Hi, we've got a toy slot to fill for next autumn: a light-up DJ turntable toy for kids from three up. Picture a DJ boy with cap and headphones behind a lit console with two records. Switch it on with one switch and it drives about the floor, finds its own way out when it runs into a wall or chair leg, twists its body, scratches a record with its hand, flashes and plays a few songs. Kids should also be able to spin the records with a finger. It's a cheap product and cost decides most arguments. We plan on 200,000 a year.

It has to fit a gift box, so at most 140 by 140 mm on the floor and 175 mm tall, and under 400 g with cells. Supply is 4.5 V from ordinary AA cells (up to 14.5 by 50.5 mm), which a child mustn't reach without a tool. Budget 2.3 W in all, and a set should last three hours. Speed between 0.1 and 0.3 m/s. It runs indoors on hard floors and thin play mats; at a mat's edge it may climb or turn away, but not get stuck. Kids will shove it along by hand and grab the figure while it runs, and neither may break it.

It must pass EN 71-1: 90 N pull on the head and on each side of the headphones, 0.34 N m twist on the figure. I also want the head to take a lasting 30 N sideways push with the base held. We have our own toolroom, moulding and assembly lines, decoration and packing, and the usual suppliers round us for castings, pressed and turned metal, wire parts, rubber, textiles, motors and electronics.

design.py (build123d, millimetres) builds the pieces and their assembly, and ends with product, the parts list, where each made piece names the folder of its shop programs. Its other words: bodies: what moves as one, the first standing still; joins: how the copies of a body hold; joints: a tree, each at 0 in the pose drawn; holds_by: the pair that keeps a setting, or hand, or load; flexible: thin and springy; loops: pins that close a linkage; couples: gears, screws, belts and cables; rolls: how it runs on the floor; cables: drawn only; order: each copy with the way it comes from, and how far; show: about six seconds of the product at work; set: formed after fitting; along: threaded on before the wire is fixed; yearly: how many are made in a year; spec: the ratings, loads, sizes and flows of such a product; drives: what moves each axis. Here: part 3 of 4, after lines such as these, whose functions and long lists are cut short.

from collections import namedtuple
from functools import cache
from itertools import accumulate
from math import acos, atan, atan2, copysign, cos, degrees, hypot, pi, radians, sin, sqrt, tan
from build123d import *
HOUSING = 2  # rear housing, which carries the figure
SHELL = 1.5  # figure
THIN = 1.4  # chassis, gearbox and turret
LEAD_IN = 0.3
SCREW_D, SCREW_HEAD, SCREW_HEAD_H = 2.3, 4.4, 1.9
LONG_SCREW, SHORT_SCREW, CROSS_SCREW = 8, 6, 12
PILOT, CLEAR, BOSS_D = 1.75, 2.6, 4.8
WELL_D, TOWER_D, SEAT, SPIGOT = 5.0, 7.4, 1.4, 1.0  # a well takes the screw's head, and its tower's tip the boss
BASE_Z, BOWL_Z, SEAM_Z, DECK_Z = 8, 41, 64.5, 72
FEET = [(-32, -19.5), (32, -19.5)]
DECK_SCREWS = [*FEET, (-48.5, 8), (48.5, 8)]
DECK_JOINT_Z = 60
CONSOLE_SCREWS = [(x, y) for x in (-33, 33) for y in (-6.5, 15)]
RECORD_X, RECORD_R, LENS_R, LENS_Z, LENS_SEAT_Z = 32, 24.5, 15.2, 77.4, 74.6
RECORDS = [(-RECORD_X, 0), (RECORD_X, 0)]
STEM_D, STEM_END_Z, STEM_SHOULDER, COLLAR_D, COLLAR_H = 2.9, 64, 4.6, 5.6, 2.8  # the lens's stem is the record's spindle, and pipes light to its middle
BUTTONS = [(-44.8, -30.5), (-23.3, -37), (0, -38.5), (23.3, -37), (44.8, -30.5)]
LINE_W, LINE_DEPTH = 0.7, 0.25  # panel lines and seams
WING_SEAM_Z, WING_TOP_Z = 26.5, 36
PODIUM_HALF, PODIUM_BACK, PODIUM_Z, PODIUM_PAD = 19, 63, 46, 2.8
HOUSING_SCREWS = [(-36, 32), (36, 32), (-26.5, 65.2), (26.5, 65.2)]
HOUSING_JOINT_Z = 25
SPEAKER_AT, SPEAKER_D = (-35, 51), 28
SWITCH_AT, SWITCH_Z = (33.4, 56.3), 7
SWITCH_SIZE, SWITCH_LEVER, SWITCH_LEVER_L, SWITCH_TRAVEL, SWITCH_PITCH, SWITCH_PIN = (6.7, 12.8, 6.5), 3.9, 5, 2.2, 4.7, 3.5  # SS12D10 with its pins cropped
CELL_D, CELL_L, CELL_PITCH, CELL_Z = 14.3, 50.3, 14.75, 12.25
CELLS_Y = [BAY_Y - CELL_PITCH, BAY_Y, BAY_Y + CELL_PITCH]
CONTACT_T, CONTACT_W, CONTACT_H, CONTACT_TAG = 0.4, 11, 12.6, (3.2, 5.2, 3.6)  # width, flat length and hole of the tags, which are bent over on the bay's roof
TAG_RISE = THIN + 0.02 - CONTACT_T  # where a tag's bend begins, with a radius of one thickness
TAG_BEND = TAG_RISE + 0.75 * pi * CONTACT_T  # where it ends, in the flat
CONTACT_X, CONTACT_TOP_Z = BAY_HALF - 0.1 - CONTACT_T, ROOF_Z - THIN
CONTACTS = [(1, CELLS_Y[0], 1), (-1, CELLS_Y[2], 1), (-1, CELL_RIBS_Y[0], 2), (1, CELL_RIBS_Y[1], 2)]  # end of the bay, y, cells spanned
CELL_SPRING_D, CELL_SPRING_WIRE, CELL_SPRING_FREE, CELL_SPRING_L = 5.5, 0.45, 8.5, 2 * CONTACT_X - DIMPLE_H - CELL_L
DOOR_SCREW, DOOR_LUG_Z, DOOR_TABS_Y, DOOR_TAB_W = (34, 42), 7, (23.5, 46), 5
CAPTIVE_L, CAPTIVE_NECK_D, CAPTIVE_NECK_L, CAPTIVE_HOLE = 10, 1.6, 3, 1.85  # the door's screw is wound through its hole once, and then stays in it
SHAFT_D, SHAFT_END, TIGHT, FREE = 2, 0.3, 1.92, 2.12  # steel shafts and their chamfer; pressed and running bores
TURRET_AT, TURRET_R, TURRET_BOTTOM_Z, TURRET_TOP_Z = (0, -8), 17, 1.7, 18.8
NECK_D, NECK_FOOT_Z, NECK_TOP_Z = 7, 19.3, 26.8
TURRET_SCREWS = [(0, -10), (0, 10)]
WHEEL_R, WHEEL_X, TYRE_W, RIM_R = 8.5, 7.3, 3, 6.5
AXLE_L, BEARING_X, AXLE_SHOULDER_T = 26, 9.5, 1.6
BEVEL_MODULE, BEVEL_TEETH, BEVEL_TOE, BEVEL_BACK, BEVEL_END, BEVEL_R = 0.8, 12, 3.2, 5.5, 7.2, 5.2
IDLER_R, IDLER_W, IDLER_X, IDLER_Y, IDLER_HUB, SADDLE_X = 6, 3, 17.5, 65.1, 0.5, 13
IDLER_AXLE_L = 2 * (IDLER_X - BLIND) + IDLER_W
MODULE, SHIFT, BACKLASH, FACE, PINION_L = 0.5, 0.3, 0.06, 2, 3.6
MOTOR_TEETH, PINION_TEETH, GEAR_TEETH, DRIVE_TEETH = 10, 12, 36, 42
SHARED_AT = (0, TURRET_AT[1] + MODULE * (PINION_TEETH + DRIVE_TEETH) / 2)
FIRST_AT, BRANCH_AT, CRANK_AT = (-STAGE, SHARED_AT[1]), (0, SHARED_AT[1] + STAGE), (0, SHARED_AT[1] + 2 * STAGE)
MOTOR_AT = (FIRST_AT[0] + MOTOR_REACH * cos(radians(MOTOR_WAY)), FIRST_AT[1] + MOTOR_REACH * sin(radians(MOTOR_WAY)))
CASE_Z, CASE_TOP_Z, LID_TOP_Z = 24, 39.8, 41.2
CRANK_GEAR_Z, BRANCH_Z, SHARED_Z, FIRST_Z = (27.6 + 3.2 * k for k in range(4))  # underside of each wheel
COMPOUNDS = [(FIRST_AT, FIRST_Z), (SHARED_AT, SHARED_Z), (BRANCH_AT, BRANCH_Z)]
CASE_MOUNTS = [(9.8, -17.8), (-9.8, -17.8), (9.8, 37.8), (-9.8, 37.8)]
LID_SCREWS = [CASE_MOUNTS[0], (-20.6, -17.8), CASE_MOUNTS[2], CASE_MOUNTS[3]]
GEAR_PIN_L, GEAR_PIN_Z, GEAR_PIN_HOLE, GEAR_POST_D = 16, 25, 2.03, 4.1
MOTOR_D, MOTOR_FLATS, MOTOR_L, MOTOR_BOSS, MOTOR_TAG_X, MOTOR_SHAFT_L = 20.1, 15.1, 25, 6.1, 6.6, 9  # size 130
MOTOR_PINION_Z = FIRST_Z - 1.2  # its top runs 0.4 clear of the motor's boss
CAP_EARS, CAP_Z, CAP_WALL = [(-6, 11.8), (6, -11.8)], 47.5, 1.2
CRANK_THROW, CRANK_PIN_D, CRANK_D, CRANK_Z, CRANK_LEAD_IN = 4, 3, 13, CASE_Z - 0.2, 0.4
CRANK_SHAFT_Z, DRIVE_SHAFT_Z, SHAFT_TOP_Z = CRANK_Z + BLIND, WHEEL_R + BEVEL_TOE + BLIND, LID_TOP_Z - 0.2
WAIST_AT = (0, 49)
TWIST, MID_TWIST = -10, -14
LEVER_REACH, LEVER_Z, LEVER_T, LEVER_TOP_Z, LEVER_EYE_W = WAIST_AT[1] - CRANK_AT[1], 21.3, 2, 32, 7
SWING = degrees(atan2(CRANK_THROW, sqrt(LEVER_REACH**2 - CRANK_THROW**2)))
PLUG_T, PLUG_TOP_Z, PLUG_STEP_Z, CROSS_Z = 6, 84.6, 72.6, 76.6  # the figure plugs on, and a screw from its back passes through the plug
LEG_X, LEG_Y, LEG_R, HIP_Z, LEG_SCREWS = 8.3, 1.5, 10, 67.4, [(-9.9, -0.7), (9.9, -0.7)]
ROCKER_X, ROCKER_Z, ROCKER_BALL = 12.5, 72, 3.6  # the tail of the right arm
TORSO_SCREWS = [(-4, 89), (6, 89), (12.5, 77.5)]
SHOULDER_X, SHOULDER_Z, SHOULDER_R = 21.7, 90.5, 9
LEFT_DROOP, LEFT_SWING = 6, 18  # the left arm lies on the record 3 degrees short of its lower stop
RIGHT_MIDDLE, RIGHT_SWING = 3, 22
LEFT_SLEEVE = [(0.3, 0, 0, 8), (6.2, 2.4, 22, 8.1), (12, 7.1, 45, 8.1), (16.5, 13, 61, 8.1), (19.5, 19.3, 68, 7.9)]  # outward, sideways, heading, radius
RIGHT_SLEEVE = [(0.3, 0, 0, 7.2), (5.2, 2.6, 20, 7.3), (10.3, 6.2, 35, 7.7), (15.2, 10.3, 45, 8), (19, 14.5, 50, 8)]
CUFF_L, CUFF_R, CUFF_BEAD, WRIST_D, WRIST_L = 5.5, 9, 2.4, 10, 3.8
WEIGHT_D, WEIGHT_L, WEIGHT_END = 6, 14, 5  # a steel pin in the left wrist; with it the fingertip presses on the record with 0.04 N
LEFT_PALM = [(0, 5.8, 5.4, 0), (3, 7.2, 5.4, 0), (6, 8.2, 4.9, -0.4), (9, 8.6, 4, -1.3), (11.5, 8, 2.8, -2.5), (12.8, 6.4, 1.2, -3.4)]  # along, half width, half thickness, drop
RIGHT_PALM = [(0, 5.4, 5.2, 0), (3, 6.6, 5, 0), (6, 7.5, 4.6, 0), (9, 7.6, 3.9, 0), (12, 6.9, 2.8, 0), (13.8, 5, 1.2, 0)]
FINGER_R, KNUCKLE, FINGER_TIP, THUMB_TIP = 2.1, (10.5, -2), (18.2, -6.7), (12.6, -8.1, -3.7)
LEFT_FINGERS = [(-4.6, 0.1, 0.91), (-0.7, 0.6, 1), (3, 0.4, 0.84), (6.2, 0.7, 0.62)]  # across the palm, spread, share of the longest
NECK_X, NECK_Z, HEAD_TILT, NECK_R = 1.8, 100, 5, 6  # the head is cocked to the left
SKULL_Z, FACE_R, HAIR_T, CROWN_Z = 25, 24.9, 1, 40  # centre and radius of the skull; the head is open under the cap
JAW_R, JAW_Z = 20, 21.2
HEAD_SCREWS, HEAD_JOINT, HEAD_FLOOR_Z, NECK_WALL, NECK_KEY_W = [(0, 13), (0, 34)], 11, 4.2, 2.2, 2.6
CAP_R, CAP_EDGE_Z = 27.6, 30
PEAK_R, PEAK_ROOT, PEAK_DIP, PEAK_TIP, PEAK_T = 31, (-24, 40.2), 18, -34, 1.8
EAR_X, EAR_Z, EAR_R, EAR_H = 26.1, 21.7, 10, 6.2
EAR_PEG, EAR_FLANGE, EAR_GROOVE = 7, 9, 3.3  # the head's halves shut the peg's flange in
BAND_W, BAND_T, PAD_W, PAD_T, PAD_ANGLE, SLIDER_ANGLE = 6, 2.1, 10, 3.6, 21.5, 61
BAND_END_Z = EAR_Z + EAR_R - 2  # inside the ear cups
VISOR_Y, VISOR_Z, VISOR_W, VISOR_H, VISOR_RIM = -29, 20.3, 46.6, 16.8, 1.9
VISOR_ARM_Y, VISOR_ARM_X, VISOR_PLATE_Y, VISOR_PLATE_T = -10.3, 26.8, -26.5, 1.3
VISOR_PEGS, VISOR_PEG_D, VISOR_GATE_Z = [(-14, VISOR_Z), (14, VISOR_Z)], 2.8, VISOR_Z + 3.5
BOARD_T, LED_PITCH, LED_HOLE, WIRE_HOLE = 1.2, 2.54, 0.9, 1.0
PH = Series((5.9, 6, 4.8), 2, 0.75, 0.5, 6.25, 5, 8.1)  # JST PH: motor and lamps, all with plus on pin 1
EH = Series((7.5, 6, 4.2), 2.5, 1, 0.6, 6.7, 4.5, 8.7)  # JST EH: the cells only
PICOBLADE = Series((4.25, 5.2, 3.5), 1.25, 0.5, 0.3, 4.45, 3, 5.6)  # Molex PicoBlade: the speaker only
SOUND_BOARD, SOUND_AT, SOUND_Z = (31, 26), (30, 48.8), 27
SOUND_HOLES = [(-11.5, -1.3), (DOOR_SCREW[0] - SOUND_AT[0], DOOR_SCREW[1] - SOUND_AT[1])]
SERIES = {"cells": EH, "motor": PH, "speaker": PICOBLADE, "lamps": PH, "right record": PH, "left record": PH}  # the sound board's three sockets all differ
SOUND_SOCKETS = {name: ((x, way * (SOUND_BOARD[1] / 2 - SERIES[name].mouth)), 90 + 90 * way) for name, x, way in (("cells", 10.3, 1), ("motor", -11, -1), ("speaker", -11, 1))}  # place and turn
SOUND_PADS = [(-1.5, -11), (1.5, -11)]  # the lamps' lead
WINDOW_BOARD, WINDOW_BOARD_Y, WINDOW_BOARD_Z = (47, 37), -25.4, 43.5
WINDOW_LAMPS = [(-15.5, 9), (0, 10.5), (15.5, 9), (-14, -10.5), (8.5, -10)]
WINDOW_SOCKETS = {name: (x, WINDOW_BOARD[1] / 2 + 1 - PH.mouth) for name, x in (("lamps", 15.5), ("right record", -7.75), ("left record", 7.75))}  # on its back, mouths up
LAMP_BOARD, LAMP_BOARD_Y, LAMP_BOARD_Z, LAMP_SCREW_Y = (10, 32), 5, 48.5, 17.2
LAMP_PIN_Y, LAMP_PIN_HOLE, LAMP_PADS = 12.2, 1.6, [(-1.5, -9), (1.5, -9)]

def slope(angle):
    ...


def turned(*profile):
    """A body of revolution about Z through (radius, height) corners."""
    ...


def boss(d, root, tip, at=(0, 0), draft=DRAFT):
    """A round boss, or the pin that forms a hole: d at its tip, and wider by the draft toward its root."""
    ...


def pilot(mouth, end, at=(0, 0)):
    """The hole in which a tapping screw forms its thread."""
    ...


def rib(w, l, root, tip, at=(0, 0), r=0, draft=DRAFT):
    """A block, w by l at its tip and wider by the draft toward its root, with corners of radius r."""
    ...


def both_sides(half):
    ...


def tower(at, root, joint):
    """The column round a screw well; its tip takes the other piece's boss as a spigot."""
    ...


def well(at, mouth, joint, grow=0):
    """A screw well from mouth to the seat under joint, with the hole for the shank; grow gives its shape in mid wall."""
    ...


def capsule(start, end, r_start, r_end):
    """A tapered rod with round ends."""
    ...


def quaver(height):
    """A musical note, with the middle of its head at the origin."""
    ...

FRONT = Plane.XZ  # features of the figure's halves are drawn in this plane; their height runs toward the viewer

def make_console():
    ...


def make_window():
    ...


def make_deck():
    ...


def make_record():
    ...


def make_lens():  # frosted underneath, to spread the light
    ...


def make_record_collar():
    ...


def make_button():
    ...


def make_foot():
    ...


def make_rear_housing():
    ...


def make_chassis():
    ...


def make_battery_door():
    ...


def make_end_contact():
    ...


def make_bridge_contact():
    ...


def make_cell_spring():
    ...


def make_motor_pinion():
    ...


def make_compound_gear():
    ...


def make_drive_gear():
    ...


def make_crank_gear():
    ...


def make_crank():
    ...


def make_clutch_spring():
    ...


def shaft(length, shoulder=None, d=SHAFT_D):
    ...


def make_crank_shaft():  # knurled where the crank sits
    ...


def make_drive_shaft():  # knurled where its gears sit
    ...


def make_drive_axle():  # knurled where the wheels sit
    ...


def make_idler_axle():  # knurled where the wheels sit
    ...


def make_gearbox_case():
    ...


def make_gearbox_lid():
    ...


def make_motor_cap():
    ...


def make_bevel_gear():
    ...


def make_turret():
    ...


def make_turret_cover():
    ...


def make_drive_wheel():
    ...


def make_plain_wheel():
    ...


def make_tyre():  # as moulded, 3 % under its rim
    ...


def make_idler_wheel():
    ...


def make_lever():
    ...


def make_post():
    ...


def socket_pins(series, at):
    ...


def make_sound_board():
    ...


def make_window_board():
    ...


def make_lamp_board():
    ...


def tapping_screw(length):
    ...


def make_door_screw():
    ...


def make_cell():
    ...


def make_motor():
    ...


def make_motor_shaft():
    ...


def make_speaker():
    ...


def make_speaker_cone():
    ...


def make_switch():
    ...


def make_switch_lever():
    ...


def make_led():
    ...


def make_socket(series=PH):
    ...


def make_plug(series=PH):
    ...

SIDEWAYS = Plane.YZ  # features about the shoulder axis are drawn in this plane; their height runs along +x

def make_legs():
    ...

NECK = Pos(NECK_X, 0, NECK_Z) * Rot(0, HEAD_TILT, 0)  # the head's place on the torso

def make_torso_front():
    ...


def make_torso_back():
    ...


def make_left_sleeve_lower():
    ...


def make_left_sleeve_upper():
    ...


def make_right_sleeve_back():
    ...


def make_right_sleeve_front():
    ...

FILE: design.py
def palm(rows):
    """A palm along X, and its wrist with the flange that the cuff shuts in."""
    r = WRIST_D / 2
    with BuildPart() as body:
        for x, half, thick, drop in rows:
            with BuildSketch(SIDEWAYS.offset(x)):
                with Locations((0, drop)):
                    Ellipse(half, thick)
        loft()
        add(SIDEWAYS * turned((0, -WRIST_L - 0.1), (r + 1.1, 0.05 - WRIST_L), (r + 1.1, 1.4 - WRIST_L), (r, 1.5 - WRIST_L), (r, 0.5), (0, 0.5)))
    return body.part


def wrist_core(root=-WRIST_L - 1):
    """The hollow that keeps a palm from sinking"""
    return SIDEWAYS * turned((0, root), (3.5, root), (3.5, -WRIST_L), (3.3, 2), (1.6, 8.6), (0, 9))


def weight_seat(root=-WRIST_L - 1):
    """The bore in the left wrist in which the weight is glued"""
    r = WEIGHT_D / 2 + 0.03
    return SIDEWAYS * turned((0, root), (r + 0.4, root), (r + 0.4, -WRIST_L), (r + 0.1, 0.4 - WRIST_L), (r, WEIGHT_END), (r - 0.9, WEIGHT_END), (1.2, 8.6), (0, 9))


def left_fingers():
    """Knuckle and tip of each finger of the hand on the record."""
    knuckle = Vector(KNUCKLE[0], 0, KNUCKLE[1])
    reach = Vector(FINGER_TIP[0], 0, FINGER_TIP[1]) - knuckle
    return [(knuckle + (0, y, 0), knuckle + reach * length + (0, y + spread, 0)) for y, spread, length in LEFT_FINGERS]


def make_left_hand():
    with BuildPart() as hand:
        add(palm(LEFT_PALM))
        for knuckle, tip in left_fingers():
            add(capsule(knuckle, tip, FINGER_R + 0.35, FINGER_R))
        add(capsule((5.5, -5, 0), THUMB_TIP, 2.9, FINGER_R + 0.1))
        add(weight_seat(), mode=Mode.SUBTRACT)
    return hand.part


def make_right_hand():
    with BuildPart() as curled:
        add(rib(7, 3.5, 0, 5.6, r=1.7, draft=3))
        fillet(curled.edges().group_by(Axis.Z)[-1], 1.5)
    with BuildPart() as hand:
        add(palm(RIGHT_PALM))
        add(capsule((11, -3.4, 0), (20.5, -4.3, 0), FINGER_R + 0.3, FINGER_R - 0.2))
        add(capsule((9.5, 5.2, 0), (19, 6.8, 0), FINGER_R + 0.2, FINGER_R - 0.3))
        add(capsule((4.8, -4, 0), (11.3, -7.9, 0), 3.4, FINGER_R + 0.3))
        for x, y in ((11.6, -0.6), (11, 2.7)):
            add(capsule((x - 2, y, 0), (x + 1.9, y, 0), FINGER_R, FINGER_R - 0.05))
            add(Pos(x, y) * curled.part)
        add(wrist_core(), mode=Mode.SUBTRACT)
    return hand.part


@cache
def skull(grow=0):
    """The head's round form: a sphere over a full jaw."""
    r, jaw = FACE_R + grow, JAW_R + grow
    with BuildPart() as form:
        with BuildSketch(Plane.XZ):
            with BuildLine():
                Polyline((0, SKULL_Z + r), (0, JAW_Z - jaw - 0.1), (r - jaw, JAW_Z - jaw))
                RadiusArc((r - jaw, JAW_Z - jaw), (r, JAW_Z), -jaw)
                Line((r, JAW_Z), (r, SKULL_Z))
                RadiusArc((r, SKULL_Z), (0, SKULL_Z + r), -r)
            make_face()
        revolve(axis=Axis.Z)
    return form.part


def neck(inset=0):
    r = NECK_R - inset
    if inset:
        return turned((0, -7.2), (r, -6.6), (r, HEAD_FLOOR_Z + 1), (0, HEAD_FLOOR_Z + 1))
    return turned((0, -6.2), (r, -6.1), (r, -4.2), (r + 1.6, -4.1), (r + 1.6, -2.9), (r, -2.85), (r, 2.5), (0, 2.5))


def crown_cut(way, lower=0):
    """The drafted plane at which a half of the head ends under the cap."""
    return Plane((0, 0, CROWN_Z - lower), z_dir=(0, -way * slope(3.2), 1))


def through_ears(d):
    return Pos(0, 0, EAR_Z) * (SIDEWAYS * boss(d, -30, 30, draft=0))

def head_half(way):
    """The face (way = 1) or the hair behind it, each with half of the neck."""
    grow = 0 if way > 0 else HAIR_T
    with BuildPart() as inside:
        for at in HEAD_SCREWS:
            add(FRONT * (boss(BOSS_D, 26, HEAD_JOINT, at) if way > 0 else tower(at, -27, HEAD_JOINT)))
        add(skull(grow - SHELL / 2), mode=Mode.INTERSECT)
    with BuildPart() as room:
        add(skull(-SHELL + grow / 2))
        split(bisect_by=Plane((0, 0, HEAD_FLOOR_Z), z_dir=(0, way * slope(1), 1)), keep=Keep.TOP)
    with BuildPart() as half:
        add(skull(grow))
        if way < 0:
            split(bisect_by=Plane((0, 0, 1.3), z_dir=(0, -slope(2), 1)), keep=Keep.TOP)
        add(neck())
        add([room.part, neck(NECK_WALL)], mode=Mode.SUBTRACT)
        split(bisect_by=crown_cut(way), keep=Keep.BOTTOM)
        add(through_ears(EAR_PEG + 0.1), mode=Mode.SUBTRACT)
        split(bisect_by=FRONT, keep=Keep.TOP if way > 0 else Keep.BOTTOM)
        add(inside.part)
        for at in HEAD_SCREWS:
            add(FRONT * (pilot(HEAD_JOINT, HEAD_JOINT + 9, at) if way > 0 else well(at, -27, HEAD_JOINT)), mode=Mode.SUBTRACT)
        for at in VISOR_PEGS * (way > 0):
            add(FRONT * boss(VISOR_PEG_D + 0.1, 15, 26, at, draft=0), mode=Mode.SUBTRACT)
        add(FRONT * rib(NECK_KEY_W + 0.2, 4, way * 9, way * 2, (0, -4.8)), mode=Mode.SUBTRACT)
    return half.part


def make_face_front():
    return head_half(1)


def make_hair():
    return head_half(-1)


def make_fringe():
    low = VISOR_Z + VISOR_H / 2 + 0.5
    with BuildPart() as locks:
        with BuildSketch(FRONT):
            with BuildLine():
                Polyline((-15, low + 5), (-22.9, low + 3), (-22.9, EAR_Z), (-28, EAR_Z), (-28, CROWN_Z + 1), (28, CROWN_Z + 1), (28, EAR_Z), (22.9, EAR_Z), (22.9, low + 3), (13.5, low + 4))
                ThreePointArc((13.5, low + 4), (10.8, low + 0.9), (7, low))
                ThreePointArc((7, low), (3.4, low + 2), (2.5, low + 6))
                Polyline((2.5, low + 6), (-6.4, low + 6), (-6, low))
                ThreePointArc((-6, low), (-11.3, low + 1.4), (-15, low + 5))
            make_face()
        extrude(amount=28)
    with BuildPart() as fringe:
        add(skull(HAIR_T))
        add(skull(0.03), mode=Mode.SUBTRACT)
        add(locks.part, mode=Mode.INTERSECT)
        split(bisect_by=crown_cut(1, 0.5), keep=Keep.BOTTOM)
        split(bisect_by=Plane((0, 0, EAR_Z + EAR_PEG / 2 + 0.3), z_dir=(0, slope(3), 1)), keep=Keep.TOP)
    return fringe.part


def under_peak(depth):
    """What lies deeper than depth under the top of the cap's peak, in front of the ears."""
    with BuildPart() as below:
        with BuildSketch(Plane((0, *PEAK_ROOT), x_dir=(1, 0, 0), z_dir=(0, -1, -slope(PEAK_DIP)))):
            with Locations((0, -PEAK_R)):
                Circle(PEAK_R - depth)
        extrude(amount=45, both=True)
        split(bisect_by=FRONT.offset(5), keep=Keep.TOP)
    return below.part


def dome(r):
    with BuildPart() as ball:
        with Locations((0, 0, SKULL_Z)):
            Sphere(r, rotation=(0, 0, 90))
    return ball.part


def make_cap():
    with BuildPart() as stitch:
        with BuildSketch(Plane.XY.offset(CAP_EDGE_Z)):
            with Locations((0, -11)):
                for less, mode in ((1.8, Mode.ADD), (1.8 + LINE_W, Mode.SUBTRACT)):
                    Ellipse(24.3 - less, -PEAK_TIP - 11 - less, mode=mode)
        extrude(amount=20)
        add(under_peak(LINE_DEPTH), mode=Mode.SUBTRACT)
    with BuildPart() as peak:
        with BuildSketch(Plane.XY.offset(CAP_EDGE_Z - 4)):
            with Locations((0, -11)):
                Ellipse(24.3, -PEAK_TIP - 11)
        extrude(amount=20)
        add(under_peak(0), mode=Mode.INTERSECT)
        add(stitch.part, mode=Mode.SUBTRACT)
    with BuildPart() as cap:
        add(dome(CAP_R))
        add(peak.part)
        add([dome(FACE_R + HAIR_T + 0.05), under_peak(PEAK_T)], mode=Mode.SUBTRACT)
        split(bisect_by=Plane.XY.offset(CAP_EDGE_Z), keep=Keep.TOP)
        add(through_ears(2 * EAR_R + 0.3), mode=Mode.SUBTRACT)
        add(boss(3.1, SKULL_Z + CAP_R + 1, CROWN_Z, draft=0), mode=Mode.SUBTRACT)
    return cap.part


def band_block(start, end, thick, width, edge):
    """A stretch of the headband between two angles from the top, drafted both ways from its middle."""
    with BuildPart() as block:
        for deep in (-width / 2, 0, width / 2):
            less = abs(deep) * slope(1.5)
            inner, outer, turn = CAP_R + 0.05 + less, CAP_R + 0.05 + thick - less, degrees(less / CAP_R)
            with BuildSketch(FRONT.offset(deep)):
                with BuildLine():
                    arcs = [CenterArc((0, SKULL_Z), r, 90 - end + turn, end - start - 2 * turn) for r in (inner, outer)]
                    for t in (0, 1):
                        Line(arcs[0] @ t, arcs[1] @ t)
                make_face()
        loft(ruled=True)
        fillet(block.edges().group_by(Axis.Y)[0] + block.edges().group_by(Axis.Y)[-1], edge)
    return block.part


def make_headband():
    with BuildPart() as band:
        add(band_block(-85, 85, BAND_T, BAND_W, 0.4))
        split(bisect_by=Plane.XY.offset(BAND_END_Z), keep=Keep.TOP)
        add(Pos(0, 0, 0.03) * band_block(-PAD_ANGLE, PAD_ANGLE, PAD_T, PAD_W, 0.6))
        for side in (-1, 1):
            add(Pos(side * 0.03, 0, 0.02) * band_block(side * SLIDER_ANGLE - 9, side * SLIDER_ANGLE + 9, BAND_T + 0.7, BAND_W + 2, 0.4))
            with Locations(Pos(0, 0, SKULL_Z) * Rot(0, side * SLIDER_ANGLE, 0) * Pos(0, 0, CAP_R + BAND_T + 0.2)):
                Sphere(1.9)
        add(boss(3, SKULL_Z + CAP_R + 1, SKULL_Z + CAP_R - 1.6, draft=0))
    return band.part


def ear_notch():
    return rib(BAND_W + 0.2, 8, -5, CAP_R + BAND_T - 0.2 - EAR_X, (0, EAR_R + 0.5), draft=4)


def make_ear_cup():
    peg, flange, end = EAR_PEG / 2 - 0.025, EAR_FLANGE / 2, EAR_GROOVE + SHELL
    with BuildPart() as cup:
        add(boss(2 * EAR_R - 0.5, 0, EAR_H - 1, draft=3))
        fillet(cup.edges().sort_by(Axis.Z)[-1], 1)
        add(boss(2 * EAR_R - 4.4, EAR_H - 2, EAR_H, draft=5))
        fillet(cup.edges().sort_by(Axis.Z)[-1], 0.6)
        add(boss(2 * EAR_R - 7.8, EAR_H, EAR_H - 0.3, draft=20), mode=Mode.SUBTRACT)
        with BuildSketch(Plane.XY.offset(EAR_H - 0.3)):
            with Locations((-1.2, -2.6)):
                add(quaver(8.5))
        extrude(amount=0.4)
        add(turned((0, 0), (EAR_R - 1.5, 0), (EAR_R - 1.8, EAR_H - 2.6), (EAR_R - 3.8, EAR_H - 2.5), (EAR_R - 4, EAR_H - 1.8), (0, EAR_H - 1.8)), mode=Mode.SUBTRACT)
        add(ear_notch(), mode=Mode.SUBTRACT)
        add(turned((0, -end), (flange - LEAD_IN, -end), (flange - 0.02, LEAD_IN - end), (flange, -EAR_GROOVE - 0.05), (peg, -EAR_GROOVE), (peg, -0.05), (flange, 0), (flange + 0.06, EAR_H - 1.5), (0, EAR_H - 1.5)))
        add(boss(EAR_PEG - 2.6, -end, EAR_H - 1.8), mode=Mode.SUBTRACT)
    return cup.part


def visor_form(inset=0):
    """The visor's hood, which widens from its front to the ears; with an inset, the room behind its web."""
    front = VISOR_PLATE_Y + THIN - 0.1 - (SHELL - inset) if inset else VISOR_Y
    with BuildPart() as form:
        for y in (front, VISOR_ARM_Y + 1):
            share = (y - VISOR_Y) / (VISOR_ARM_Y - VISOR_Y)
            with BuildSketch(FRONT.offset(-y)):
                with Locations((0, VISOR_Z)):
                    RectangleRounded(VISOR_W + share * (2 * VISOR_ARM_X - VISOR_W) - 2 * inset, VISOR_H + share * 0.7 - 2 * inset, 7.6 - 2 * share - inset)
        loft(ruled=True)
        if not inset:
            fillet(form.edges().group_by(Axis.Y)[0], 0.7)
    return form.part


def visor_trim():
    """What is taken from the hood to leave two arms that end at the ear cups."""
    with BuildPart() as trim:
        with BuildSketch(SIDEWAYS):
            with Locations((VISOR_ARM_Y, VISOR_Z)):
                Polygon((0, -4.6), (-3, -5.2), (-8.5, -VISOR_H / 2 - 0.6), (-8.5, -40), (40, -40), (40, 40), (-6, 40), (-6, VISOR_H / 2 + 0.6), (-2.5, 6.3), (0, 6), align=None)
        extrude(amount=60, both=True)
    return trim.part


def visor_glass(play=0):
    """Outline of the visor's plate, notched for the nose."""
    w, h = VISOR_W - 2 * VISOR_RIM - play, VISOR_H - 2 * VISOR_RIM - play
    with BuildSketch() as outline:
        with Locations((0, VISOR_Z)):
            RectangleRounded(w, h, 6 - play / 2)
        with Locations((0, VISOR_Z - h / 2)):
            Polygon(*both_sides([(7.6 + play, -0.5), (4.8 + play / 2, 2.2)]), align=None, mode=Mode.SUBTRACT)
    return outline.sketch


def make_visor():
    with BuildPart() as visor:
        add(visor_form())
        add(visor_form(SHELL), mode=Mode.SUBTRACT)
        add(visor_trim(), mode=Mode.SUBTRACT)
        add(skull(0.05), mode=Mode.SUBTRACT)
        with BuildSketch(FRONT.offset(-VISOR_PLATE_Y)):
            add(visor_glass())
        extrude(amount=VISOR_PLATE_Y - VISOR_Y, mode=Mode.SUBTRACT)
        add(FRONT * boss(2.6, -VISOR_PLATE_Y, -VISOR_PLATE_Y - 0.45, (0, VISOR_GATE_Z), draft=30), mode=Mode.SUBTRACT)  # room for the plate's gate mark
        for at in VISOR_PEGS:
            add(FRONT * boss(VISOR_PEG_D - 0.05, -VISOR_PLATE_Y - 0.5, 17, at))
    return visor.part


def make_visor_plate():
    with BuildPart() as plate:
        with BuildSketch():
            add(visor_glass(0.2))
        extrude(amount=VISOR_PLATE_T)
    return plate.part




def meshed(at, teeth, mate_at, mate_teeth, mate_turn):
    """The turn of a gear whose teeth enter those of its mate."""
    way = degrees(atan2(at[1] - mate_at[1], at[0] - mate_at[0]))
    return way + 180 + (way - mate_turn) * mate_teeth / teeth + 180 / teeth


LEVER_TURN = TWIST - MID_TWIST
PIN_REACH = LEVER_REACH * cos(radians(LEVER_TURN)) + sqrt(CRANK_THROW**2 - (LEVER_REACH * sin(radians(LEVER_TURN))) ** 2)
LEVER_WAY = (sin(radians(LEVER_TURN)), -cos(radians(LEVER_TURN)), 0)
PIN_AT = (WAIST_AT[0] + PIN_REACH * LEVER_WAY[0], WAIST_AT[1] + PIN_REACH * LEVER_WAY[1])
CRANK_TURN = degrees(atan2(PIN_AT[1] - CRANK_AT[1], PIN_AT[0] - CRANK_AT[0]))
BRANCH_TURN = meshed(BRANCH_AT, PINION_TEETH, CRANK_AT, GEAR_TEETH, CRANK_TURN)
SHARED_TURN = meshed(SHARED_AT, PINION_TEETH, BRANCH_AT, GEAR_TEETH, BRANCH_TURN)
FIRST_TURN = meshed(FIRST_AT, PINION_TEETH, SHARED_AT, GEAR_TEETH, SHARED_TURN)
MOTOR_TURN = meshed(MOTOR_AT, MOTOR_TEETH, FIRST_AT, GEAR_TEETH, FIRST_TURN)
DRIVE_TURN = meshed(TURRET_AT, DRIVE_TEETH, SHARED_AT, PINION_TEETH, SHARED_TURN)

DOWN = Rot(180, 0, 0)
ALONG_X = Rot(0, 90, 0)
MOTOR = Pos(*MOTOR_AT, LID_TOP_Z) * DOWN
AXLE = Pos(*TURRET_AT, WHEEL_R) * ALONG_X
IDLERS = Pos(0, IDLER_Y, IDLER_R) * ALONG_X
SWITCH = Pos(*SWITCH_AT, SWITCH_Z)
SPEAKER = Pos(*SPEAKER_AT, WING_TOP_Z - HOUSING - 1)
SOUND = Pos(*SOUND_AT, SOUND_Z)
WINDOW_LIGHTS = Pos(0, WINDOW_BOARD_Y, WINDOW_BOARD_Z) * FRONT.location
CONTACT_PLACES = [Plane((end * (CONTACT_X + CONTACT_T), y, CONTACT_TOP_Z), x_dir=(0, -end, 0), z_dir=(-end, 0, 0)).location for end, y, _ in CONTACTS]
CELL_PLACES = [Pos(-way * CONTACT_X, y, CELL_Z) * Rot(0, 90 * way, 0) for way, y in zip((1, -1, 1), CELLS_Y)]  # from each cell's spring toward its plus
FIGURE = Pos(*WAIST_AT) * Rot(0, 0, TWIST)
HEAD = FIGURE * NECK
LEFT_ARM = FIGURE * Pos(SHOULDER_X, 0, SHOULDER_Z) * Rot(180 + LEFT_DROOP, 0, 0)
RIGHT_ARM = FIGURE * Pos(-SHOULDER_X, 0, SHOULDER_Z) * Rot(0, 0, 180) * Rot(90, 0, 0)
LEFT_WRIST = LEFT_ARM * Pos(*LEFT_SLEEVE[-1][:2]) * Rot(0, 0, LEFT_SLEEVE[-1][2]) * Pos(CUFF_L, 0) * DOWN
RIGHT_WRIST = RIGHT_ARM * Pos(*RIGHT_SLEEVE[-1][:2]) * Rot(0, 0, RIGHT_SLEEVE[-1][2]) * Pos(CUFF_L, 0) * DOWN
EAR_CUPS = [HEAD * Pos(0, 0, EAR_Z) * Rot(0, 0, turn) * Pos(EAR_X, 0) * SIDEWAYS.location for turn in (0, 180)]
WINDOW_LEDS = [WINDOW_LIGHTS * Pos(*at, BOARD_T) for at in WINDOW_LAMPS]
SOCKETS = {**{name: SOUND * Pos(*at, BOARD_T) * Rot(0, 0, turn) for name, (at, turn) in SOUND_SOCKETS.items()}, **{name: WINDOW_LIGHTS * Pos(*at) * DOWN for name, at in WINDOW_SOCKETS.items()}}
RECORD_LEDS = [Pos(*at, LAMP_BOARD_Z + BOARD_T) for at in RECORDS]

if __name__ == "__main__":
    record, lens, collar, button, foot, ear_cup = make_record(), make_lens(), make_record_collar(), make_button(), make_foot(), make_ear_cup()
    compound, tyre, idler, gear_pin, socket, plug = make_compound_gear(), make_tyre(), make_idler_wheel(), shaft(GEAR_PIN_L), make_socket(), make_plug()
    end_contact, bridge_contact, cell_spring, cell = make_end_contact(), make_bridge_contact(), make_cell_spring(), make_cell()
    lamp_board, led, long_screw, short_screw = make_lamp_board(), make_led(), tapping_screw(LONG_SCREW), tapping_screw(SHORT_SCREW)
    assembly = Compound(children=[
        Pos() * make_chassis(),  # Chassis-1
        Pos() * make_console(),  # Console-1
        Pos() * make_deck(),  # Deck-1
        Pos() * make_window(),  # Window-1
        Pos() * make_rear_housing(),  # Rear housing-1
        Pos() * make_battery_door(),  # Battery door-1
        *[Pos(*at) * foot for at in FEET],  # Foot
        *[Pos(*at, DECK_Z) * record for at in RECORDS],  # Record
        *[Pos(*at, STEM_END_Z) * collar for at in RECORDS],  # Record collar
        Pos(*RECORDS[0], LENS_SEAT_Z) * lens,  # Blue lens-1
        Pos(*RECORDS[1], LENS_SEAT_Z) * lens,  # Green lens-1
        *[Pos(*at, DECK_Z) * button for at in BUTTONS[:4]],  # Button
        Pos(*BUTTONS[4], DECK_Z) * button,  # Red button-1
        Pos() * make_gearbox_case(),  # Gearbox case-1
        Pos() * make_gearbox_lid(),  # Gearbox lid-1
        Pos(*MOTOR_AT) * make_motor_cap(),  # Motor cap-1
        MOTOR * make_motor(),  # Motor-1
        MOTOR * make_motor_shaft(),  # Motor shaft-1
        Pos(*MOTOR_AT, MOTOR_PINION_Z) * Rot(0, 0, MOTOR_TURN) * make_motor_pinion(),  # Motor pinion-1
        *[Pos(*at, z) * Rot(0, 0, turn) * compound for (at, z), turn in zip(COMPOUNDS, (FIRST_TURN, SHARED_TURN, BRANCH_TURN))],  # Compound gear
        *[Pos(*at, GEAR_PIN_Z) * gear_pin for at, _ in COMPOUNDS],  # Gear pin
        Pos(*CRANK_AT) * Rot(0, 0, CRANK_TURN) * make_crank(),  # Crank-1
        Pos(*CRANK_AT, CRANK_GEAR_Z) * Rot(0, 0, CRANK_TURN) * make_crank_gear(),  # Crank gear-1
        Pos(*CRANK_AT, CRANK_SHAFT_Z) * make_crank_shaft(),  # Crank shaft-1
        Pos(*CRANK_AT, CRANK_GEAR_Z + FACE) * make_clutch_spring(),  # Clutch spring-1
        Pos(*TURRET_AT, BRANCH_Z) * Rot(0, 0, DRIVE_TURN) * make_drive_gear(),  # Drive gear-1
        Pos(*TURRET_AT, DRIVE_SHAFT_Z) * make_drive_shaft(),  # Drive shaft-1
        Pos(*TURRET_AT) * make_turret(),  # Turret-1
        Pos(*TURRET_AT) * make_turret_cover(),  # Turret cover-1
        Pos(*TURRET_AT, WHEEL_R) * make_bevel_gear(),  # Bevel gear-1
        AXLE * Pos(0, 0, -AXLE_L / 2) * make_drive_axle(),  # Drive axle-1
        AXLE * Rot(0, 0, 180 / BEVEL_TEETH) * make_drive_wheel(),  # Drive wheel-1
        AXLE * DOWN * make_plain_wheel(),  # Plain wheel-1
        *[AXLE * Pos(0, 0, side * WHEEL_X) * tyre for side in (1, -1)],  # Tyre
        IDLERS * Pos(0, 0, -IDLER_AXLE_L / 2) * make_idler_axle(),  # Idler axle-1
        *[IDLERS * Rot(turn, 0, 0) * Pos(0, 0, IDLER_X) * idler for turn in (0, 180)],  # Idler wheel
        Pos(*WAIST_AT) * Rot(0, 0, LEVER_TURN) * make_lever(),  # Lever-1
        FIGURE * make_post(),  # Waist post-1
        Pos(*WAIST_AT) * make_legs(),  # Legs-1
        FIGURE * make_torso_front(),  # Torso front-1
        FIGURE * make_torso_back(),  # Torso back-1
        LEFT_ARM * make_left_sleeve_lower(),  # Left sleeve lower-1
        LEFT_ARM * make_left_sleeve_upper(),  # Left sleeve upper-1
        RIGHT_ARM * make_right_sleeve_back(),  # Right sleeve back-1
        RIGHT_ARM * make_right_sleeve_front(),  # Right sleeve front-1
        LEFT_WRIST * make_left_hand(),  # Left hand-1
        LEFT_WRIST * Pos(WEIGHT_END - WEIGHT_L, 0) * ALONG_X * shaft(WEIGHT_L, d=WEIGHT_D),  # Wrist weight-1
        RIGHT_WRIST * make_right_hand(),  # Right hand-1
        HEAD * make_face_front(),  # Face-1
        HEAD * make_hair(),  # Hair-1
        HEAD * make_fringe(),  # Fringe-1
        HEAD * make_cap(),  # Cap-1
        HEAD * make_headband(),  # Headband-1
        *[place * ear_cup for place in EAR_CUPS],  # Ear cup
        HEAD * make_visor(),  # Visor-1
        HEAD * Pos(0, VISOR_PLATE_Y) * FRONT.location * make_visor_plate(),  # Visor plate-1
        *[place * end_contact for place in CONTACT_PLACES[:2]],  # End contact
        *[place * bridge_contact for place in CONTACT_PLACES[2:]],  # Bridge contact
        *[place * cell_spring for place in CELL_PLACES],  # Cell spring
        *[place * Pos(0, 0, CELL_SPRING_L) * cell for place in CELL_PLACES],  # Cell
        SWITCH * make_switch(),  # Switch-1
        SWITCH * make_switch_lever(),  # Switch lever-1
        SPEAKER * make_speaker(),  # Speaker-1
        SPEAKER * make_speaker_cone(),  # Speaker cone-1
        SOUND * make_sound_board(),  # Sound board-1
        WINDOW_LIGHTS * make_window_board(),  # Window board-1
        *[Pos(*at, LAMP_BOARD_Z) * lamp_board for at in RECORDS],  # Lamp board
        *[place * socket for name, place in SOCKETS.items() if SERIES[name] is PH],  # Socket
        *[place * plug for name, place in SOCKETS.items() if SERIES[name] is PH],  # Plug
        SOCKETS["cells"] * make_socket(EH),  # EH socket-1
        SOCKETS["cells"] * make_plug(EH),  # EH plug-1
        SOCKETS["speaker"] * make_socket(PICOBLADE),  # PicoBlade socket-1
        SOCKETS["speaker"] * make_plug(PICOBLADE),  # PicoBlade plug-1
        *[place * led for place in (WINDOW_LEDS[0], WINDOW_LEDS[3], RECORD_LEDS[0])],  # Blue LED
        *[place * led for place in (WINDOW_LEDS[2], RECORD_LEDS[1])],  # Green LED
        WINDOW_LEDS[1] * led,  # Yellow LED-1
        WINDOW_LEDS[4] * led,  # Red LED-1
        *[Pos(*at, DECK_JOINT_Z - SEAT) * DOWN * long_screw for at in DECK_SCREWS],  # Deck screw
        *[Pos(*at, BASE_Z - SEAT) * DOWN * long_screw for at in CONSOLE_SCREWS],  # Console screw
        *[Pos(*at, HOUSING_JOINT_Z - SEAT) * DOWN * long_screw for at in HOUSING_SCREWS],  # Housing screw
        *[Pos(*at, CASE_Z - SEAT) * DOWN * long_screw for at in CASE_MOUNTS],  # Gearbox screw
        *[Pos(*at, LID_TOP_Z) * long_screw for at in LID_SCREWS],  # Lid screw
        *[Pos(*TURRET_AT) * Pos(*at, WHEEL_R - SEAT) * DOWN * long_screw for at in TURRET_SCREWS],  # Turret screw
        *[FIGURE * FRONT.location * Pos(*at, -SEAT) * DOWN * long_screw for at in TORSO_SCREWS],  # Torso screw
        FIGURE * FRONT.location * Pos(0, CROSS_Z, -PLUG_T / 2 - 0.02 - SEAT) * DOWN * tapping_screw(CROSS_SCREW),  # Waist screw-1
        *[HEAD * FRONT.location * Pos(*at, HEAD_JOINT - SEAT) * DOWN * long_screw for at in HEAD_SCREWS],  # Head screw
        Pos(*DOOR_SCREW, DOOR_LUG_Z - SEAT) * DOWN * make_door_screw(),  # Door screw-1
        *[Pos(*MOTOR_AT) * Pos(*at, CAP_Z + THIN) * short_screw for at in CAP_EARS],  # Motor cap screw
        *[Pos(*WAIST_AT) * Pos(*at, PODIUM_Z - PODIUM_PAD) * DOWN * long_screw for at in LEG_SCREWS],  # Leg screw
        *[SOUND * Pos(*at, BOARD_T) * short_screw for at in SOUND_HOLES],  # Sound board screw
        *[Pos(*at) * Pos(0, LAMP_SCREW_Y, LAMP_BOARD_Z) * DOWN * short_screw for at in RECORDS],  # Lamp board screw
    ])


# The product

GREY, ORANGE, FLESH, LIME = "#66686b plastic", "#ff7f0e plastic", "#f8cfa0 plastic", "#8fc428 plastic"
BLACK, WHITE, NATURAL = "black plastic", "white plastic", "#eeeadc plastic"
X, Y, Z, MINUS_X, MINUS_Y, MINUS_Z = [1, 0, 0], [0, 1, 0], [0, 0, 1], [-1, 0, 0], [0, -1, 0], [0, 0, -1]

MOTOR_NAME, MOTOR_RPM, MOTOR_RATED, MOTOR_STALL, MESH = "brushed DC motor 130, 4.5 V 1 W, 8000 rpm, knurled shaft", 8000, 0.001, 0.0036, 0.85  # N m; what a mesh passes on
SHAFT_RATIO = GEAR_TEETH / MOTOR_TEETH * GEAR_TEETH / PINION_TEETH * DRIVE_TEETH / PINION_TEETH
SHAFT_GAIN = SHAFT_RATIO * MESH**3


def made(material, finish, *names, folder=None):
    return {name: {"folder": folder or name.lower().replace(" ", "_"), "material": material, "finish": finish} for name in names}


def screws(length, *names):
    return {f"{name} screw": {"bought": f"TAPPING {SCREW_D}x{length}"} for name in names}


def copies(name, count):
    return [f"{name}-{k + 1}" for k in range(count)]


def point(place, *at):
    return list((place * Pos(*at)).position)


def heading(place, way):
    return list((place * Pos(*way)).position - place.position)


def hinge(name, on, at, axis=Z, moves=None, **more):
    return {"name": name, "type": "hinge", "on": on, "moves": moves or name, "at": list(at), "axis": axis, **more}


def geared(follows, drive, ratio, *between):
    return {"follows": follows, "drive": drive, "ratio": ratio, "between": list(between)}


def put(what, way=None, travel=30, **more):
    return {"put": [what] if isinstance(what, str) else what, **({"from": way, "travel": travel} if way else {}), **more}


def group(name, *steps):
    return {"group": name, "steps": list(steps)}


def wire(colour, leaves, arrives, *points):
    """A lead of 28 AWG through points, with the ways in which it leaves the first and arrives at the last."""
    ways = [leaves, *(list(((Vector(b) - Vector(a)).normalized() + (Vector(c) - Vector(b)).normalized()).normalized()) for a, b, c in zip(points, points[1:], points[2:])), arrives]
    return {"d": 0.9, "finish": f"{colour} plastic", "through": [["frame", list(at), way] for at, way in zip(points, ways)]}


def sound_pad(k):
    return point(SOUND, *SOUND_PADS[k], BOARD_T)


def plug_end(name, k):
    """Where a lead enters its plug."""
    series = SERIES[name]
    return point(SOCKETS[name], *socket_pins(series, (0, -series.end))[k], series.size[2] / 2)


def lamp_pad(record, k):
    return point(Pos(*RECORDS[record], LAMP_BOARD_Z), *LAMP_PADS[k], 0)


CELL_TAGS = [point(place, 0, TAG_RISE + 2 * CONTACT_T, CONTACT_TAG[2] - TAG_BEND + 2 * CONTACT_T) for place in CONTACT_PLACES[:2]]
SWITCH_TAGS = [point(SWITCH, 0, y, SWITCH_SIZE[2] + SWITCH_PIN) for y in (-SWITCH_PITCH, 0)]
MOTOR_TAGS = [point(MOTOR, side * MOTOR_TAG_X, -1, -MOTOR_L - 2.3) for side in (-1, 1)]
SPEAKER_TAGS = [point(SPEAKER, 9.5, side * 1.5, -3.9) for side in (1, -1)]
SOUND_SOCKET_COPIES, WINDOW_SOCKET_COPIES = ["EH socket-1", "Socket-1", "PicoBlade socket-1"], copies("Socket", 4)[1:]
BEHIND, AHEAD = heading(FIGURE, Y), heading(FIGURE, MINUS_Y)

product = {
    "name": "DJ boy bump-and-go toy robot",
    "yearly": 200000,
    "pieces": {
        **made("ABS", GREY, "Chassis", "Console", "Deck", "Rear housing", "Battery door", "Legs"),
        **made("ABS", BLACK, "Foot", "Record", "Record collar", "Button", "Motor cap", "Turret cover", "Hair", "Fringe", "Visor plate"),
        **made("ABS", "#e02020 plastic", "Red button", folder="button"),
        **made("ABS", ORANGE, "Torso front", "Torso back", "Left sleeve lower", "Left sleeve upper", "Right sleeve back", "Right sleeve front", "Cap"),
        **made("ABS", FLESH, "Face", folder="face_front"),
        **made("ABS", WHITE, "Headband", "Ear cup"),
        **made("ABS", LIME, "Visor"),
        **made("PVC", FLESH, "Left hand", "Right hand"),
        **made("PC", "#2878d0 clear plastic", "Window"),
        **made("PC", "#1420e0 translucent plastic", "Blue lens", folder="lens"),
        **made("PC", "#10b820 translucent plastic", "Green lens", folder="lens"),
        **made("acetal (POM)", NATURAL, "Motor pinion", "Compound gear", "Drive gear", "Crank gear", "Crank", "Bevel gear", "Lever"),
        **made("acetal (POM)", BLACK, "Gearbox case", "Gearbox lid", "Turret", "Drive wheel"),
        **made("acetal (POM)", NATURAL, "Waist post", folder="post"),
        **made("PP", BLACK, "Plain wheel", "Idler wheel"),
        **made("TPE", "black rubber", "Tyre"),
        **made("cold-heading steel C10C", "nickel", "Crank shaft", "Drive shaft", "Drive axle", "Idler axle"),
        **{name: {**piece, "set": True} for name, piece in made("brass C260", "nickel", "End contact", "Bridge contact").items()},
        **made("spring steel", "nickel", "Cell spring", "Clutch spring"),
        **made("FR4", "green", "Sound board"),
        **made("FR4", "black", "Window board", "Lamp board"),
        "Gear pin": {"bought": f"ISO2338 {SHAFT_D}x{GEAR_PIN_L}"},
        "Wrist weight": {"bought": f"ISO2338 {WEIGHT_D}x{WEIGHT_L}"},
        "Socket": {"bought": "JST PH socket S2B-PH-K-S, 2 A", "finish": WHITE, "material": "PA6", "grams": 0.15},

        "Plug": {"bought": "JST PH plug PHR-2 with crimp contacts, 2 A", "finish": WHITE, "material": "PA6", "grams": 0.1},
        "EH socket": {"bought": "JST EH socket S2B-EH, 3 A", "finish": WHITE, "material": "PA6", "grams": 0.2},
        "EH plug": {"bought": "JST EH plug EHR-2 with crimp contacts, 3 A", "finish": WHITE, "material": "PA6", "grams": 0.15},
        "PicoBlade socket": {"bought": "Molex PicoBlade socket 53048-0210, 1 A", "finish": WHITE, "material": "PA6", "grams": 0.07},
        "PicoBlade plug": {"bought": "Molex PicoBlade plug 51021-0200 with crimp contacts, 1 A", "finish": WHITE, "material": "PA6", "grams": 0.04},
        "Cell": {"bought": "CELL AA"},
        "Motor": {"bought": MOTOR_NAME, "finish": "zinc steel", "material": "steel", "grams": 16.6},
        "Motor shaft": {"bought": MOTOR_NAME, "finish": "steel", "material": "steel", "grams": 0.3},
        "Switch": {"bought": "slide switch SS12D10, 2 A", "finish": "zinc steel", "material": "steel", "grams": 1.2},
        "Switch lever": {"bought": "slide switch SS12D10, 2 A", "finish": BLACK, "material": "PA6", "grams": 0.1},
        "Speaker": {"bought": "small loudspeaker 28 x 5, 8 ohm, 0.5 W", "finish": "zinc steel", "material": "steel", "grams": 5.2},
        "Speaker cone": {"bought": "small loudspeaker 28 x 5, 8 ohm, 0.5 W", "finish": BLACK, "material": "PET", "grams": 0.16, "flexible": True},
        **{f"{colour} LED": {"bought": f"LED 5 mm {colour.lower()}, diffused, 70 degrees, 20 mA", "finish": f"{colour.lower()} plastic", "material": "epoxy", "grams": 0.3} for colour in ("Blue", "Green", "Yellow", "Red")},
        "Door screw": {"bought": f"captive tapping screw {SCREW_D} x {CAPTIVE_L}", "finish": "zinc steel", "material": "steel", "grams": 0.4,
                       "threads": [{"male": True, "d": SCREW_D, "pitch": -1, "from": [0, 0, -CAPTIVE_NECK_L], "to": [0, 0, -CAPTIVE_L]}]},
        **screws(LONG_SCREW, "Deck", "Console", "Housing", "Gearbox", "Lid", "Turret", "Torso", "Head", "Leg"),
        **screws(SHORT_SCREW, "Motor cap", "Sound board", "Lamp board"),
        **screws(CROSS_SCREW, "Waist"),
    },
    "bodies": {
        "frame": ["Chassis-1"],
        "rotor": ["Motor shaft-1", "Motor pinion-1"],
        "first gear": ["Compound gear-1"],
        "shared gear": ["Compound gear-2"],
        "branch gear": ["Compound gear-3"],
        "crank": ["Crank-1", "Crank shaft-1", "Crank gear-1", "Clutch spring-1"],
        "drive shaft": ["Drive shaft-1", "Drive gear-1", "Bevel gear-1"],
        "turret": ["Turret-1", "Turret cover-1", *copies("Turret screw", 2)],
        "drive wheel": ["Drive axle-1", "Drive wheel-1", "Plain wheel-1", *copies("Tyre", 2)],
        "idler wheels": ["Idler axle-1", *copies("Idler wheel", 2)],
        "torso": ["Waist post-1", "Lever-1", "Torso front-1", "Torso back-1", *copies("Torso screw", 3), "Waist screw-1", "Face-1", "Hair-1", *copies("Head screw", 2), "Fringe-1", "Cap-1", "Headband-1", *copies("Ear cup", 2), "Visor-1", "Visor plate-1"],
        "left arm": ["Left sleeve lower-1", "Left sleeve upper-1", "Left hand-1", "Wrist weight-1"],
        "right arm": ["Right sleeve back-1", "Right sleeve front-1", "Right hand-1"],
        "right record": ["Record-1", "Record collar-1", "Blue lens-1"],
        "left record": ["Record-2", "Record collar-2", "Green lens-1"],
        "switch": ["Switch lever-1"],
    },
    "joins": [
        *([piece, on, "press"] for piece, on in [
            ("Motor pinion-1", "Motor shaft-1"), ("Crank-1", "Crank shaft-1"),
            ("Drive gear-1", "Drive shaft-1"), ("Bevel gear-1", "Drive shaft-1"), ("Drive wheel-1", "Drive axle-1"), ("Plain wheel-1", "Drive axle-1"),
            ("Tyre-1", "Drive wheel-1"), ("Tyre-2", "Plain wheel-1"),  # stretched over the rim's bead
            *((idler, "Idler axle-1") for idler in copies("Idler wheel", 2)),
            *zip(copies("Plug", 4), copies("Socket", 4)), ("EH plug-1", "EH socket-1"), ("PicoBlade plug-1", "PicoBlade socket-1")]),
        *([plate, "Chassis-1", "stake"] for plate in copies("End contact", 2) + copies("Bridge contact", 2)),
        *([piece, on, "glue"] for piece, on in [
            *((key, "Deck-1") for key in [*copies("Button", 4), "Red button-1"]), *((foot, "Console-1") for foot in copies("Foot", 2)),
            ("Blue lens-1", "Record-1"), ("Green lens-1", "Record-2"), *zip(copies("Record collar", 2), ["Blue lens-1", "Green lens-1"]), ("Speaker-1", "Rear housing-1"), ("Switch-1", "Chassis-1"),
            ("Left sleeve upper-1", "Left sleeve lower-1"), ("Left hand-1", "Left sleeve lower-1"), ("Wrist weight-1", "Left hand-1"), ("Right sleeve front-1", "Right sleeve back-1"), ("Right hand-1", "Right sleeve back-1"),
            ("Fringe-1", "Face-1"), ("Cap-1", "Hair-1"), ("Headband-1", "Cap-1"), *((cup, "Hair-1") for cup in copies("Ear cup", 2)), ("Visor-1", "Face-1"), ("Visor plate-1", "Visor-1")]),
        *([piece, on, "solder"] for piece, on in [
            *zip(copies("Cell spring", 3), ["Bridge contact-1", "Bridge contact-2", "End contact-2"]),
            *((socket, "Sound board-1") for socket in SOUND_SOCKET_COPIES), *((socket, "Window board-1") for socket in WINDOW_SOCKET_COPIES),
            *((led, "Window board-1") for led in ["Blue LED-1", "Blue LED-2", "Green LED-1", "Yellow LED-1", "Red LED-1"]), ("Blue LED-3", "Lamp board-1"), ("Green LED-2", "Lamp board-2")]),
    ],
    "joints": [
        # The turret is the carrier of a differential: its gripping tyres keep it still while the toy rolls, and at an obstacle they slip and it swivels.
        hinge("drive shaft", "frame", (*TURRET_AT, BRANCH_Z)),
        hinge("steer", "drive shaft", (*TURRET_AT, NECK_FOOT_Z), moves="turret"),  # it bears in the gearbox and on the chassis, but its angle is counted from the shaft
        hinge("drive wheel", "turret", (*TURRET_AT, WHEEL_R), X),
        hinge("idler wheels", "frame", (0, IDLER_Y, IDLER_R), X),
        hinge("shared gear", "frame", (*SHARED_AT, SHARED_Z)),
        hinge("first gear", "frame", (*FIRST_AT, FIRST_Z)),
        hinge("rotor", "frame", (*MOTOR_AT, LID_TOP_Z)),
        hinge("branch gear", "frame", (*BRANCH_AT, BRANCH_Z)),
        hinge("crank", "frame", (*CRANK_AT, CRANK_GEAR_Z)),
        hinge("waist", "frame", (*WAIST_AT, PODIUM_Z), moves="torso", range=[-SWING - LEVER_TURN, SWING - LEVER_TURN]),
        hinge("left shoulder", "torso", LEFT_ARM.position, heading(FIGURE, MINUS_X), "left arm", range=[0, LEFT_DROOP + LEFT_SWING / 2]),
        hinge("right shoulder", "torso", RIGHT_ARM.position, heading(FIGURE, MINUS_X), "right arm", range=[RIGHT_MIDDLE - RIGHT_SWING / 2, RIGHT_MIDDLE + RIGHT_SWING / 2]),  # from stop to stop; the waist rocks it from -5 to 11
        hinge("right record", "frame", (*RECORDS[0], DECK_Z)),
        hinge("left record", "frame", (*RECORDS[1], DECK_Z)),
        {"name": "switch", "type": "slide", "on": "frame", "moves": "switch", "at": list(SWITCH.position), "axis": Y, "range": [0, SWITCH_TRAVEL], "holds_by": ["Switch lever-1", "Switch-1"]},
    ],
    "loops": [
        {"between": ["torso", "crank"], "type": "slot", "at": [*PIN_AT, LEVER_Z + LEVER_T / 2], "axis": Z, "along": list(LEVER_WAY)},
        {"between": ["frame", "right arm"], "type": "slot", "at": point(FIGURE, -ROCKER_X, 0, ROCKER_Z), "axis": heading(FIGURE, Vector(ROCKER_X, 0, SHOULDER_Z - ROCKER_Z).normalized()),
         "along": heading(FIGURE, Vector(ROCKER_Z - SHOULDER_Z, 0, ROCKER_X).normalized())},
    ],
    "couples": [
        geared("steer", "drive wheel", 1, "Bevel gear-1", "Drive wheel-1"),
        geared("shared gear", "drive shaft", -DRIVE_TEETH / PINION_TEETH, "Compound gear-2", "Drive gear-1"),
        geared("first gear", "shared gear", -GEAR_TEETH / PINION_TEETH, "Compound gear-1", "Compound gear-2"),
        geared("rotor", "first gear", -GEAR_TEETH / MOTOR_TEETH, "Motor pinion-1", "Compound gear-1"),
        geared("branch gear", "shared gear", -PINION_TEETH / GEAR_TEETH, "Compound gear-3", "Compound gear-2"),
        geared("crank", "branch gear", -PINION_TEETH / GEAR_TEETH, "Crank gear-1", "Compound gear-3"),
        {"follows": "left record", "drive": "waist", "friction": True, "crossed": True, "between": ["Green lens-1", "Left hand-1"]},  # the fingertip passes 5.7 beyond the centre and slips, so the record swings about 80 degrees, less than rolling gives
    ],
    "rolls": {"along": MINUS_Y, "wheels": [["drive wheel", *copies("Tyre", 2)], ["idler wheels", *copies("Idler wheel", 2)]], "driven_by": "drive wheel"},
    "drives": [{"joint": "drive shaft", "by": ["Motor-1", "Motor shaft-1"], "rated": round(MOTOR_RATED * SHAFT_GAIN, 3), "peak": round(MOTOR_STALL * SHAFT_GAIN, 3), "speed": round(6 * MOTOR_RPM / SHAFT_RATIO)}],
    # One rail: three AA cells, 4.5 V, 0.5 A running and 1.3 A with the motor stalled, through the slide switch (the only stop) to the sound board, its reverse guard and its resettable fuse of 0.75 A.
    # The motor has a resettable fuse of its own there, which holds 0.4 A and trips by 0.8 A: it runs on 0.2 to 0.35 A, and stalls at 0.9 A behind cells and fuses.
    # The voice chip's two PWM pins drive the speaker through a bridge, and it switches the lamps through a MOSFET.
    # The lamps' pair goes to the window board, and on from there to each record's board. No wire enters the turret or the figure.
    # Each pair is soldered at one end, and has a keyed plug at the other. Its loop lets it be plugged in while housing or deck is held clear.
    # Cells, motor and speaker each have a plug of another series (EH, PH, PicoBlade), so that they can't be swapped; every PH plug has plus on pin 1.
    "cables": [
        wire("red", Z, MINUS_Z, CELL_TAGS[0], (25.5, 25, 24.5), (28, 36, 24), (29.5, 45.5, 23.6), (32.3, 50.5, 21.5), SWITCH_TAGS[0]),
        wire("red", Z, MINUS_Y, SWITCH_TAGS[1], (35, 61, 20.5), (38.5, 65.5, 23.5), (39, 67.8, 27.5), plug_end("cells", 1)),
        wire("black", Z, MINUS_Y, CELL_TAGS[1], (-21, 53, 24.3), (-12, 57, 23), (0, 59, 22.5), (22, 59.5, 22.5), (31, 59.8, 23.5), (37.5, 61.5, 24), (41, 65.5, 24), (41.5, 67.8, 27.5), plug_end("cells", 0)),
        *(wire(colour, MINUS_Y, MINUS_Y, plug_end("motor", k), (17 + 2 * k, 22, 30), (16 + 2 * k, 13 + k, 40), (2 + 2 * k, 13 + k, 58), (-12 + 7 * k, 8, 67), (-14.5 + 8 * k, 0, 68.6), (-17.5 + 10.3 * k, -2.6, 68.6), MOTOR_TAGS[k]) for k, colour in enumerate(("red", "black"))),
        *(wire("yellow", Y, [0, 0.6, 0.8], plug_end("speaker", k), (20 - 2 * k, 67, 27.5), (19 - 2 * k, 63.5, 24), (13, 60.3 + k, 23.8), (8, 62 + k, 21), (6, 65 + k, 12.5), (0, 66 + k, 9.5), (-6, 65 + k, 12.5), (-8, 62 + k, 21),
               (-13, 60.3 + k, 24.5), (-30, 58.5 + k, 25), (-39 - k, 50, 24.5), (-33, 43 - k, 24.5), (-26 + k, 46, 25), SPEAKER_TAGS[k]) for k in (0, 1)),
        *(wire(colour, Z, MINUS_Z, sound_pad(k), (27 + 2 * k, 35.5, 31.5), (24.5 + 1.5 * k, 31, 30.3), (23 + 2 * k, 20, 29), (21 + 2 * k, 9, 30), (20 + 2 * k, -3, 38), (18 + 2 * k, -10, 52), (15.5 + 2 * k, -16, 64), (14.5 + 2 * k, -20, 68), plug_end("lamps", k))
          for k, colour in enumerate(("orange", "white"))),
        *(wire(colour, Z, Z, plug_end("right record", k), (-9 + 2 * k, -20.3, 68 + 0.9 * k), (-13, -18 + k, 64), (-19, -18 + k, 56), (-25, -15.5 + k, 47), (-28.5 + 1.5 * k, -11, 39), (-29.5 + 1.5 * k, -6, 26), (-32 + 2 * k, 2, 23), (-34 + 2 * k, 4, 32), (-34 + 2.5 * k, -6, 40), lamp_pad(0, k))
          for k, colour in enumerate(("orange", "white"))),
        *(wire(colour, Z, Z, plug_end("left record", k), (6.75 + 2 * k, -20, 68), (9 + 2 * k, -17, 62), (15 + 2 * k, -17, 52), (22 + 2 * k, -15, 44), (26 + 1.5 * k, -11, 38), (27 + 1.5 * k, -6, 26), (30 + 2 * k, 2, 23), (32 + 2 * k, 4, 32), (31.5 + 2.5 * k, -6, 40), lamp_pad(1, k))
          for k, colour in enumerate(("orange", "white"))),
    ],
    "order": [
        put("Chassis-1"),
        group("first bridge", put("Bridge contact-1"), put("Cell spring-1", X, 10)),
        group("second bridge", put("Bridge contact-2"), put("Cell spring-2", MINUS_X, 10)),
        group("minus contact", put("End contact-2"), put("Cell spring-3", X, 10)),
        *(put(contact, MINUS_Z) for contact in ("End contact-1", "@first bridge", "@second bridge", "@minus contact")),
        put(["Switch-1", "Switch lever-1"], Z),
        group("idlers", put("Idler axle-1"), put("Idler wheel-1", X, 10), put("Idler wheel-2", MINUS_X, 10)),
        put("@idlers", Z),
        put("Lever-1", Z),
        group("sound board", put("Sound board-1"), put(SOUND_SOCKET_COPIES, Z, 10)),
        put("@sound board", Z),
        put(copies("Sound board screw", 2), Z),
        put("EH plug-1", Y, 6),
        group("clutch", put("Crank shaft-1"), put("Clutch spring-1", MINUS_Z, 15), put("Crank gear-1", MINUS_Z, 10), put("Crank-1", MINUS_Z, 10)),
        group("drive shaft", put("Drive shaft-1"), put("Drive gear-1", Z, 20)),
        group("motor", put(["Motor-1", "Motor shaft-1"]), put("Motor pinion-1", MINUS_Z, 15)),
        group("gearbox", put("Gearbox case-1"), put(copies("Gear pin", 3), Z), put("@clutch", Z), put("Compound gear-3", Z), put("@drive shaft", Z, 40), put("Compound gear-2", Z), put("Compound gear-1", Z),
              put("Gearbox lid-1", Z), put(copies("Lid screw", 4), Z), put("@motor", Z), put("Motor cap-1", Z), put(copies("Motor cap screw", 2), Z)),
        put("@gearbox", Z, 40),
        put(copies("Gearbox screw", 4), MINUS_Z, 40),
        put("Plug-1", MINUS_Y, 6),
        put("Turret-1", MINUS_Z),
        put("Bevel gear-1", MINUS_Z),
        group("drive wheel", put("Drive wheel-1"), put("Tyre-1", X, 10)),
        group("plain wheel", put("Plain wheel-1"), put("Tyre-2", MINUS_X, 10)),
        group("axle", put("Drive axle-1"), put("@drive wheel", X, 15), put("@plain wheel", MINUS_X, 20)),
        put("@axle", MINUS_Z),
        put("Turret cover-1", MINUS_Z),
        put(copies("Turret screw", 2), MINUS_Z),
        put("Waist post-1", Z),
        group("rear housing", put("Rear housing-1"), put(["Speaker-1", "Speaker cone-1"], MINUS_Z, 40), put("Legs-1", Z), put(copies("Leg screw", 2), MINUS_Z, 50)),
        put("PicoBlade plug-1", Y, 6),
        put("@rear housing", Z, 80),
        put(copies("Housing screw", 4), MINUS_Z, 40),
        group("right record", put("Record-1"), put("Blue lens-1", Z, 20)),
        group("left record", put("Record-2"), put("Green lens-1", Z, 20)),
        group("right lamp", put("Lamp board-1"), put("Blue LED-3", Z, 10)),
        group("left lamp", put("Lamp board-2"), put("Green LED-2", Z, 10)),
        group("deck", put("Deck-1"), put([*copies("Button", 4), "Red button-1"], MINUS_Z, 20), put("@right record", Z, 20), put("@left record", Z, 20), put(copies("Record collar", 2), MINUS_Z, 20),
              put("@right lamp", MINUS_Z, 20), put("@left lamp", MINUS_Z, 20), put(copies("Lamp board screw", 2), MINUS_Z, 20)),
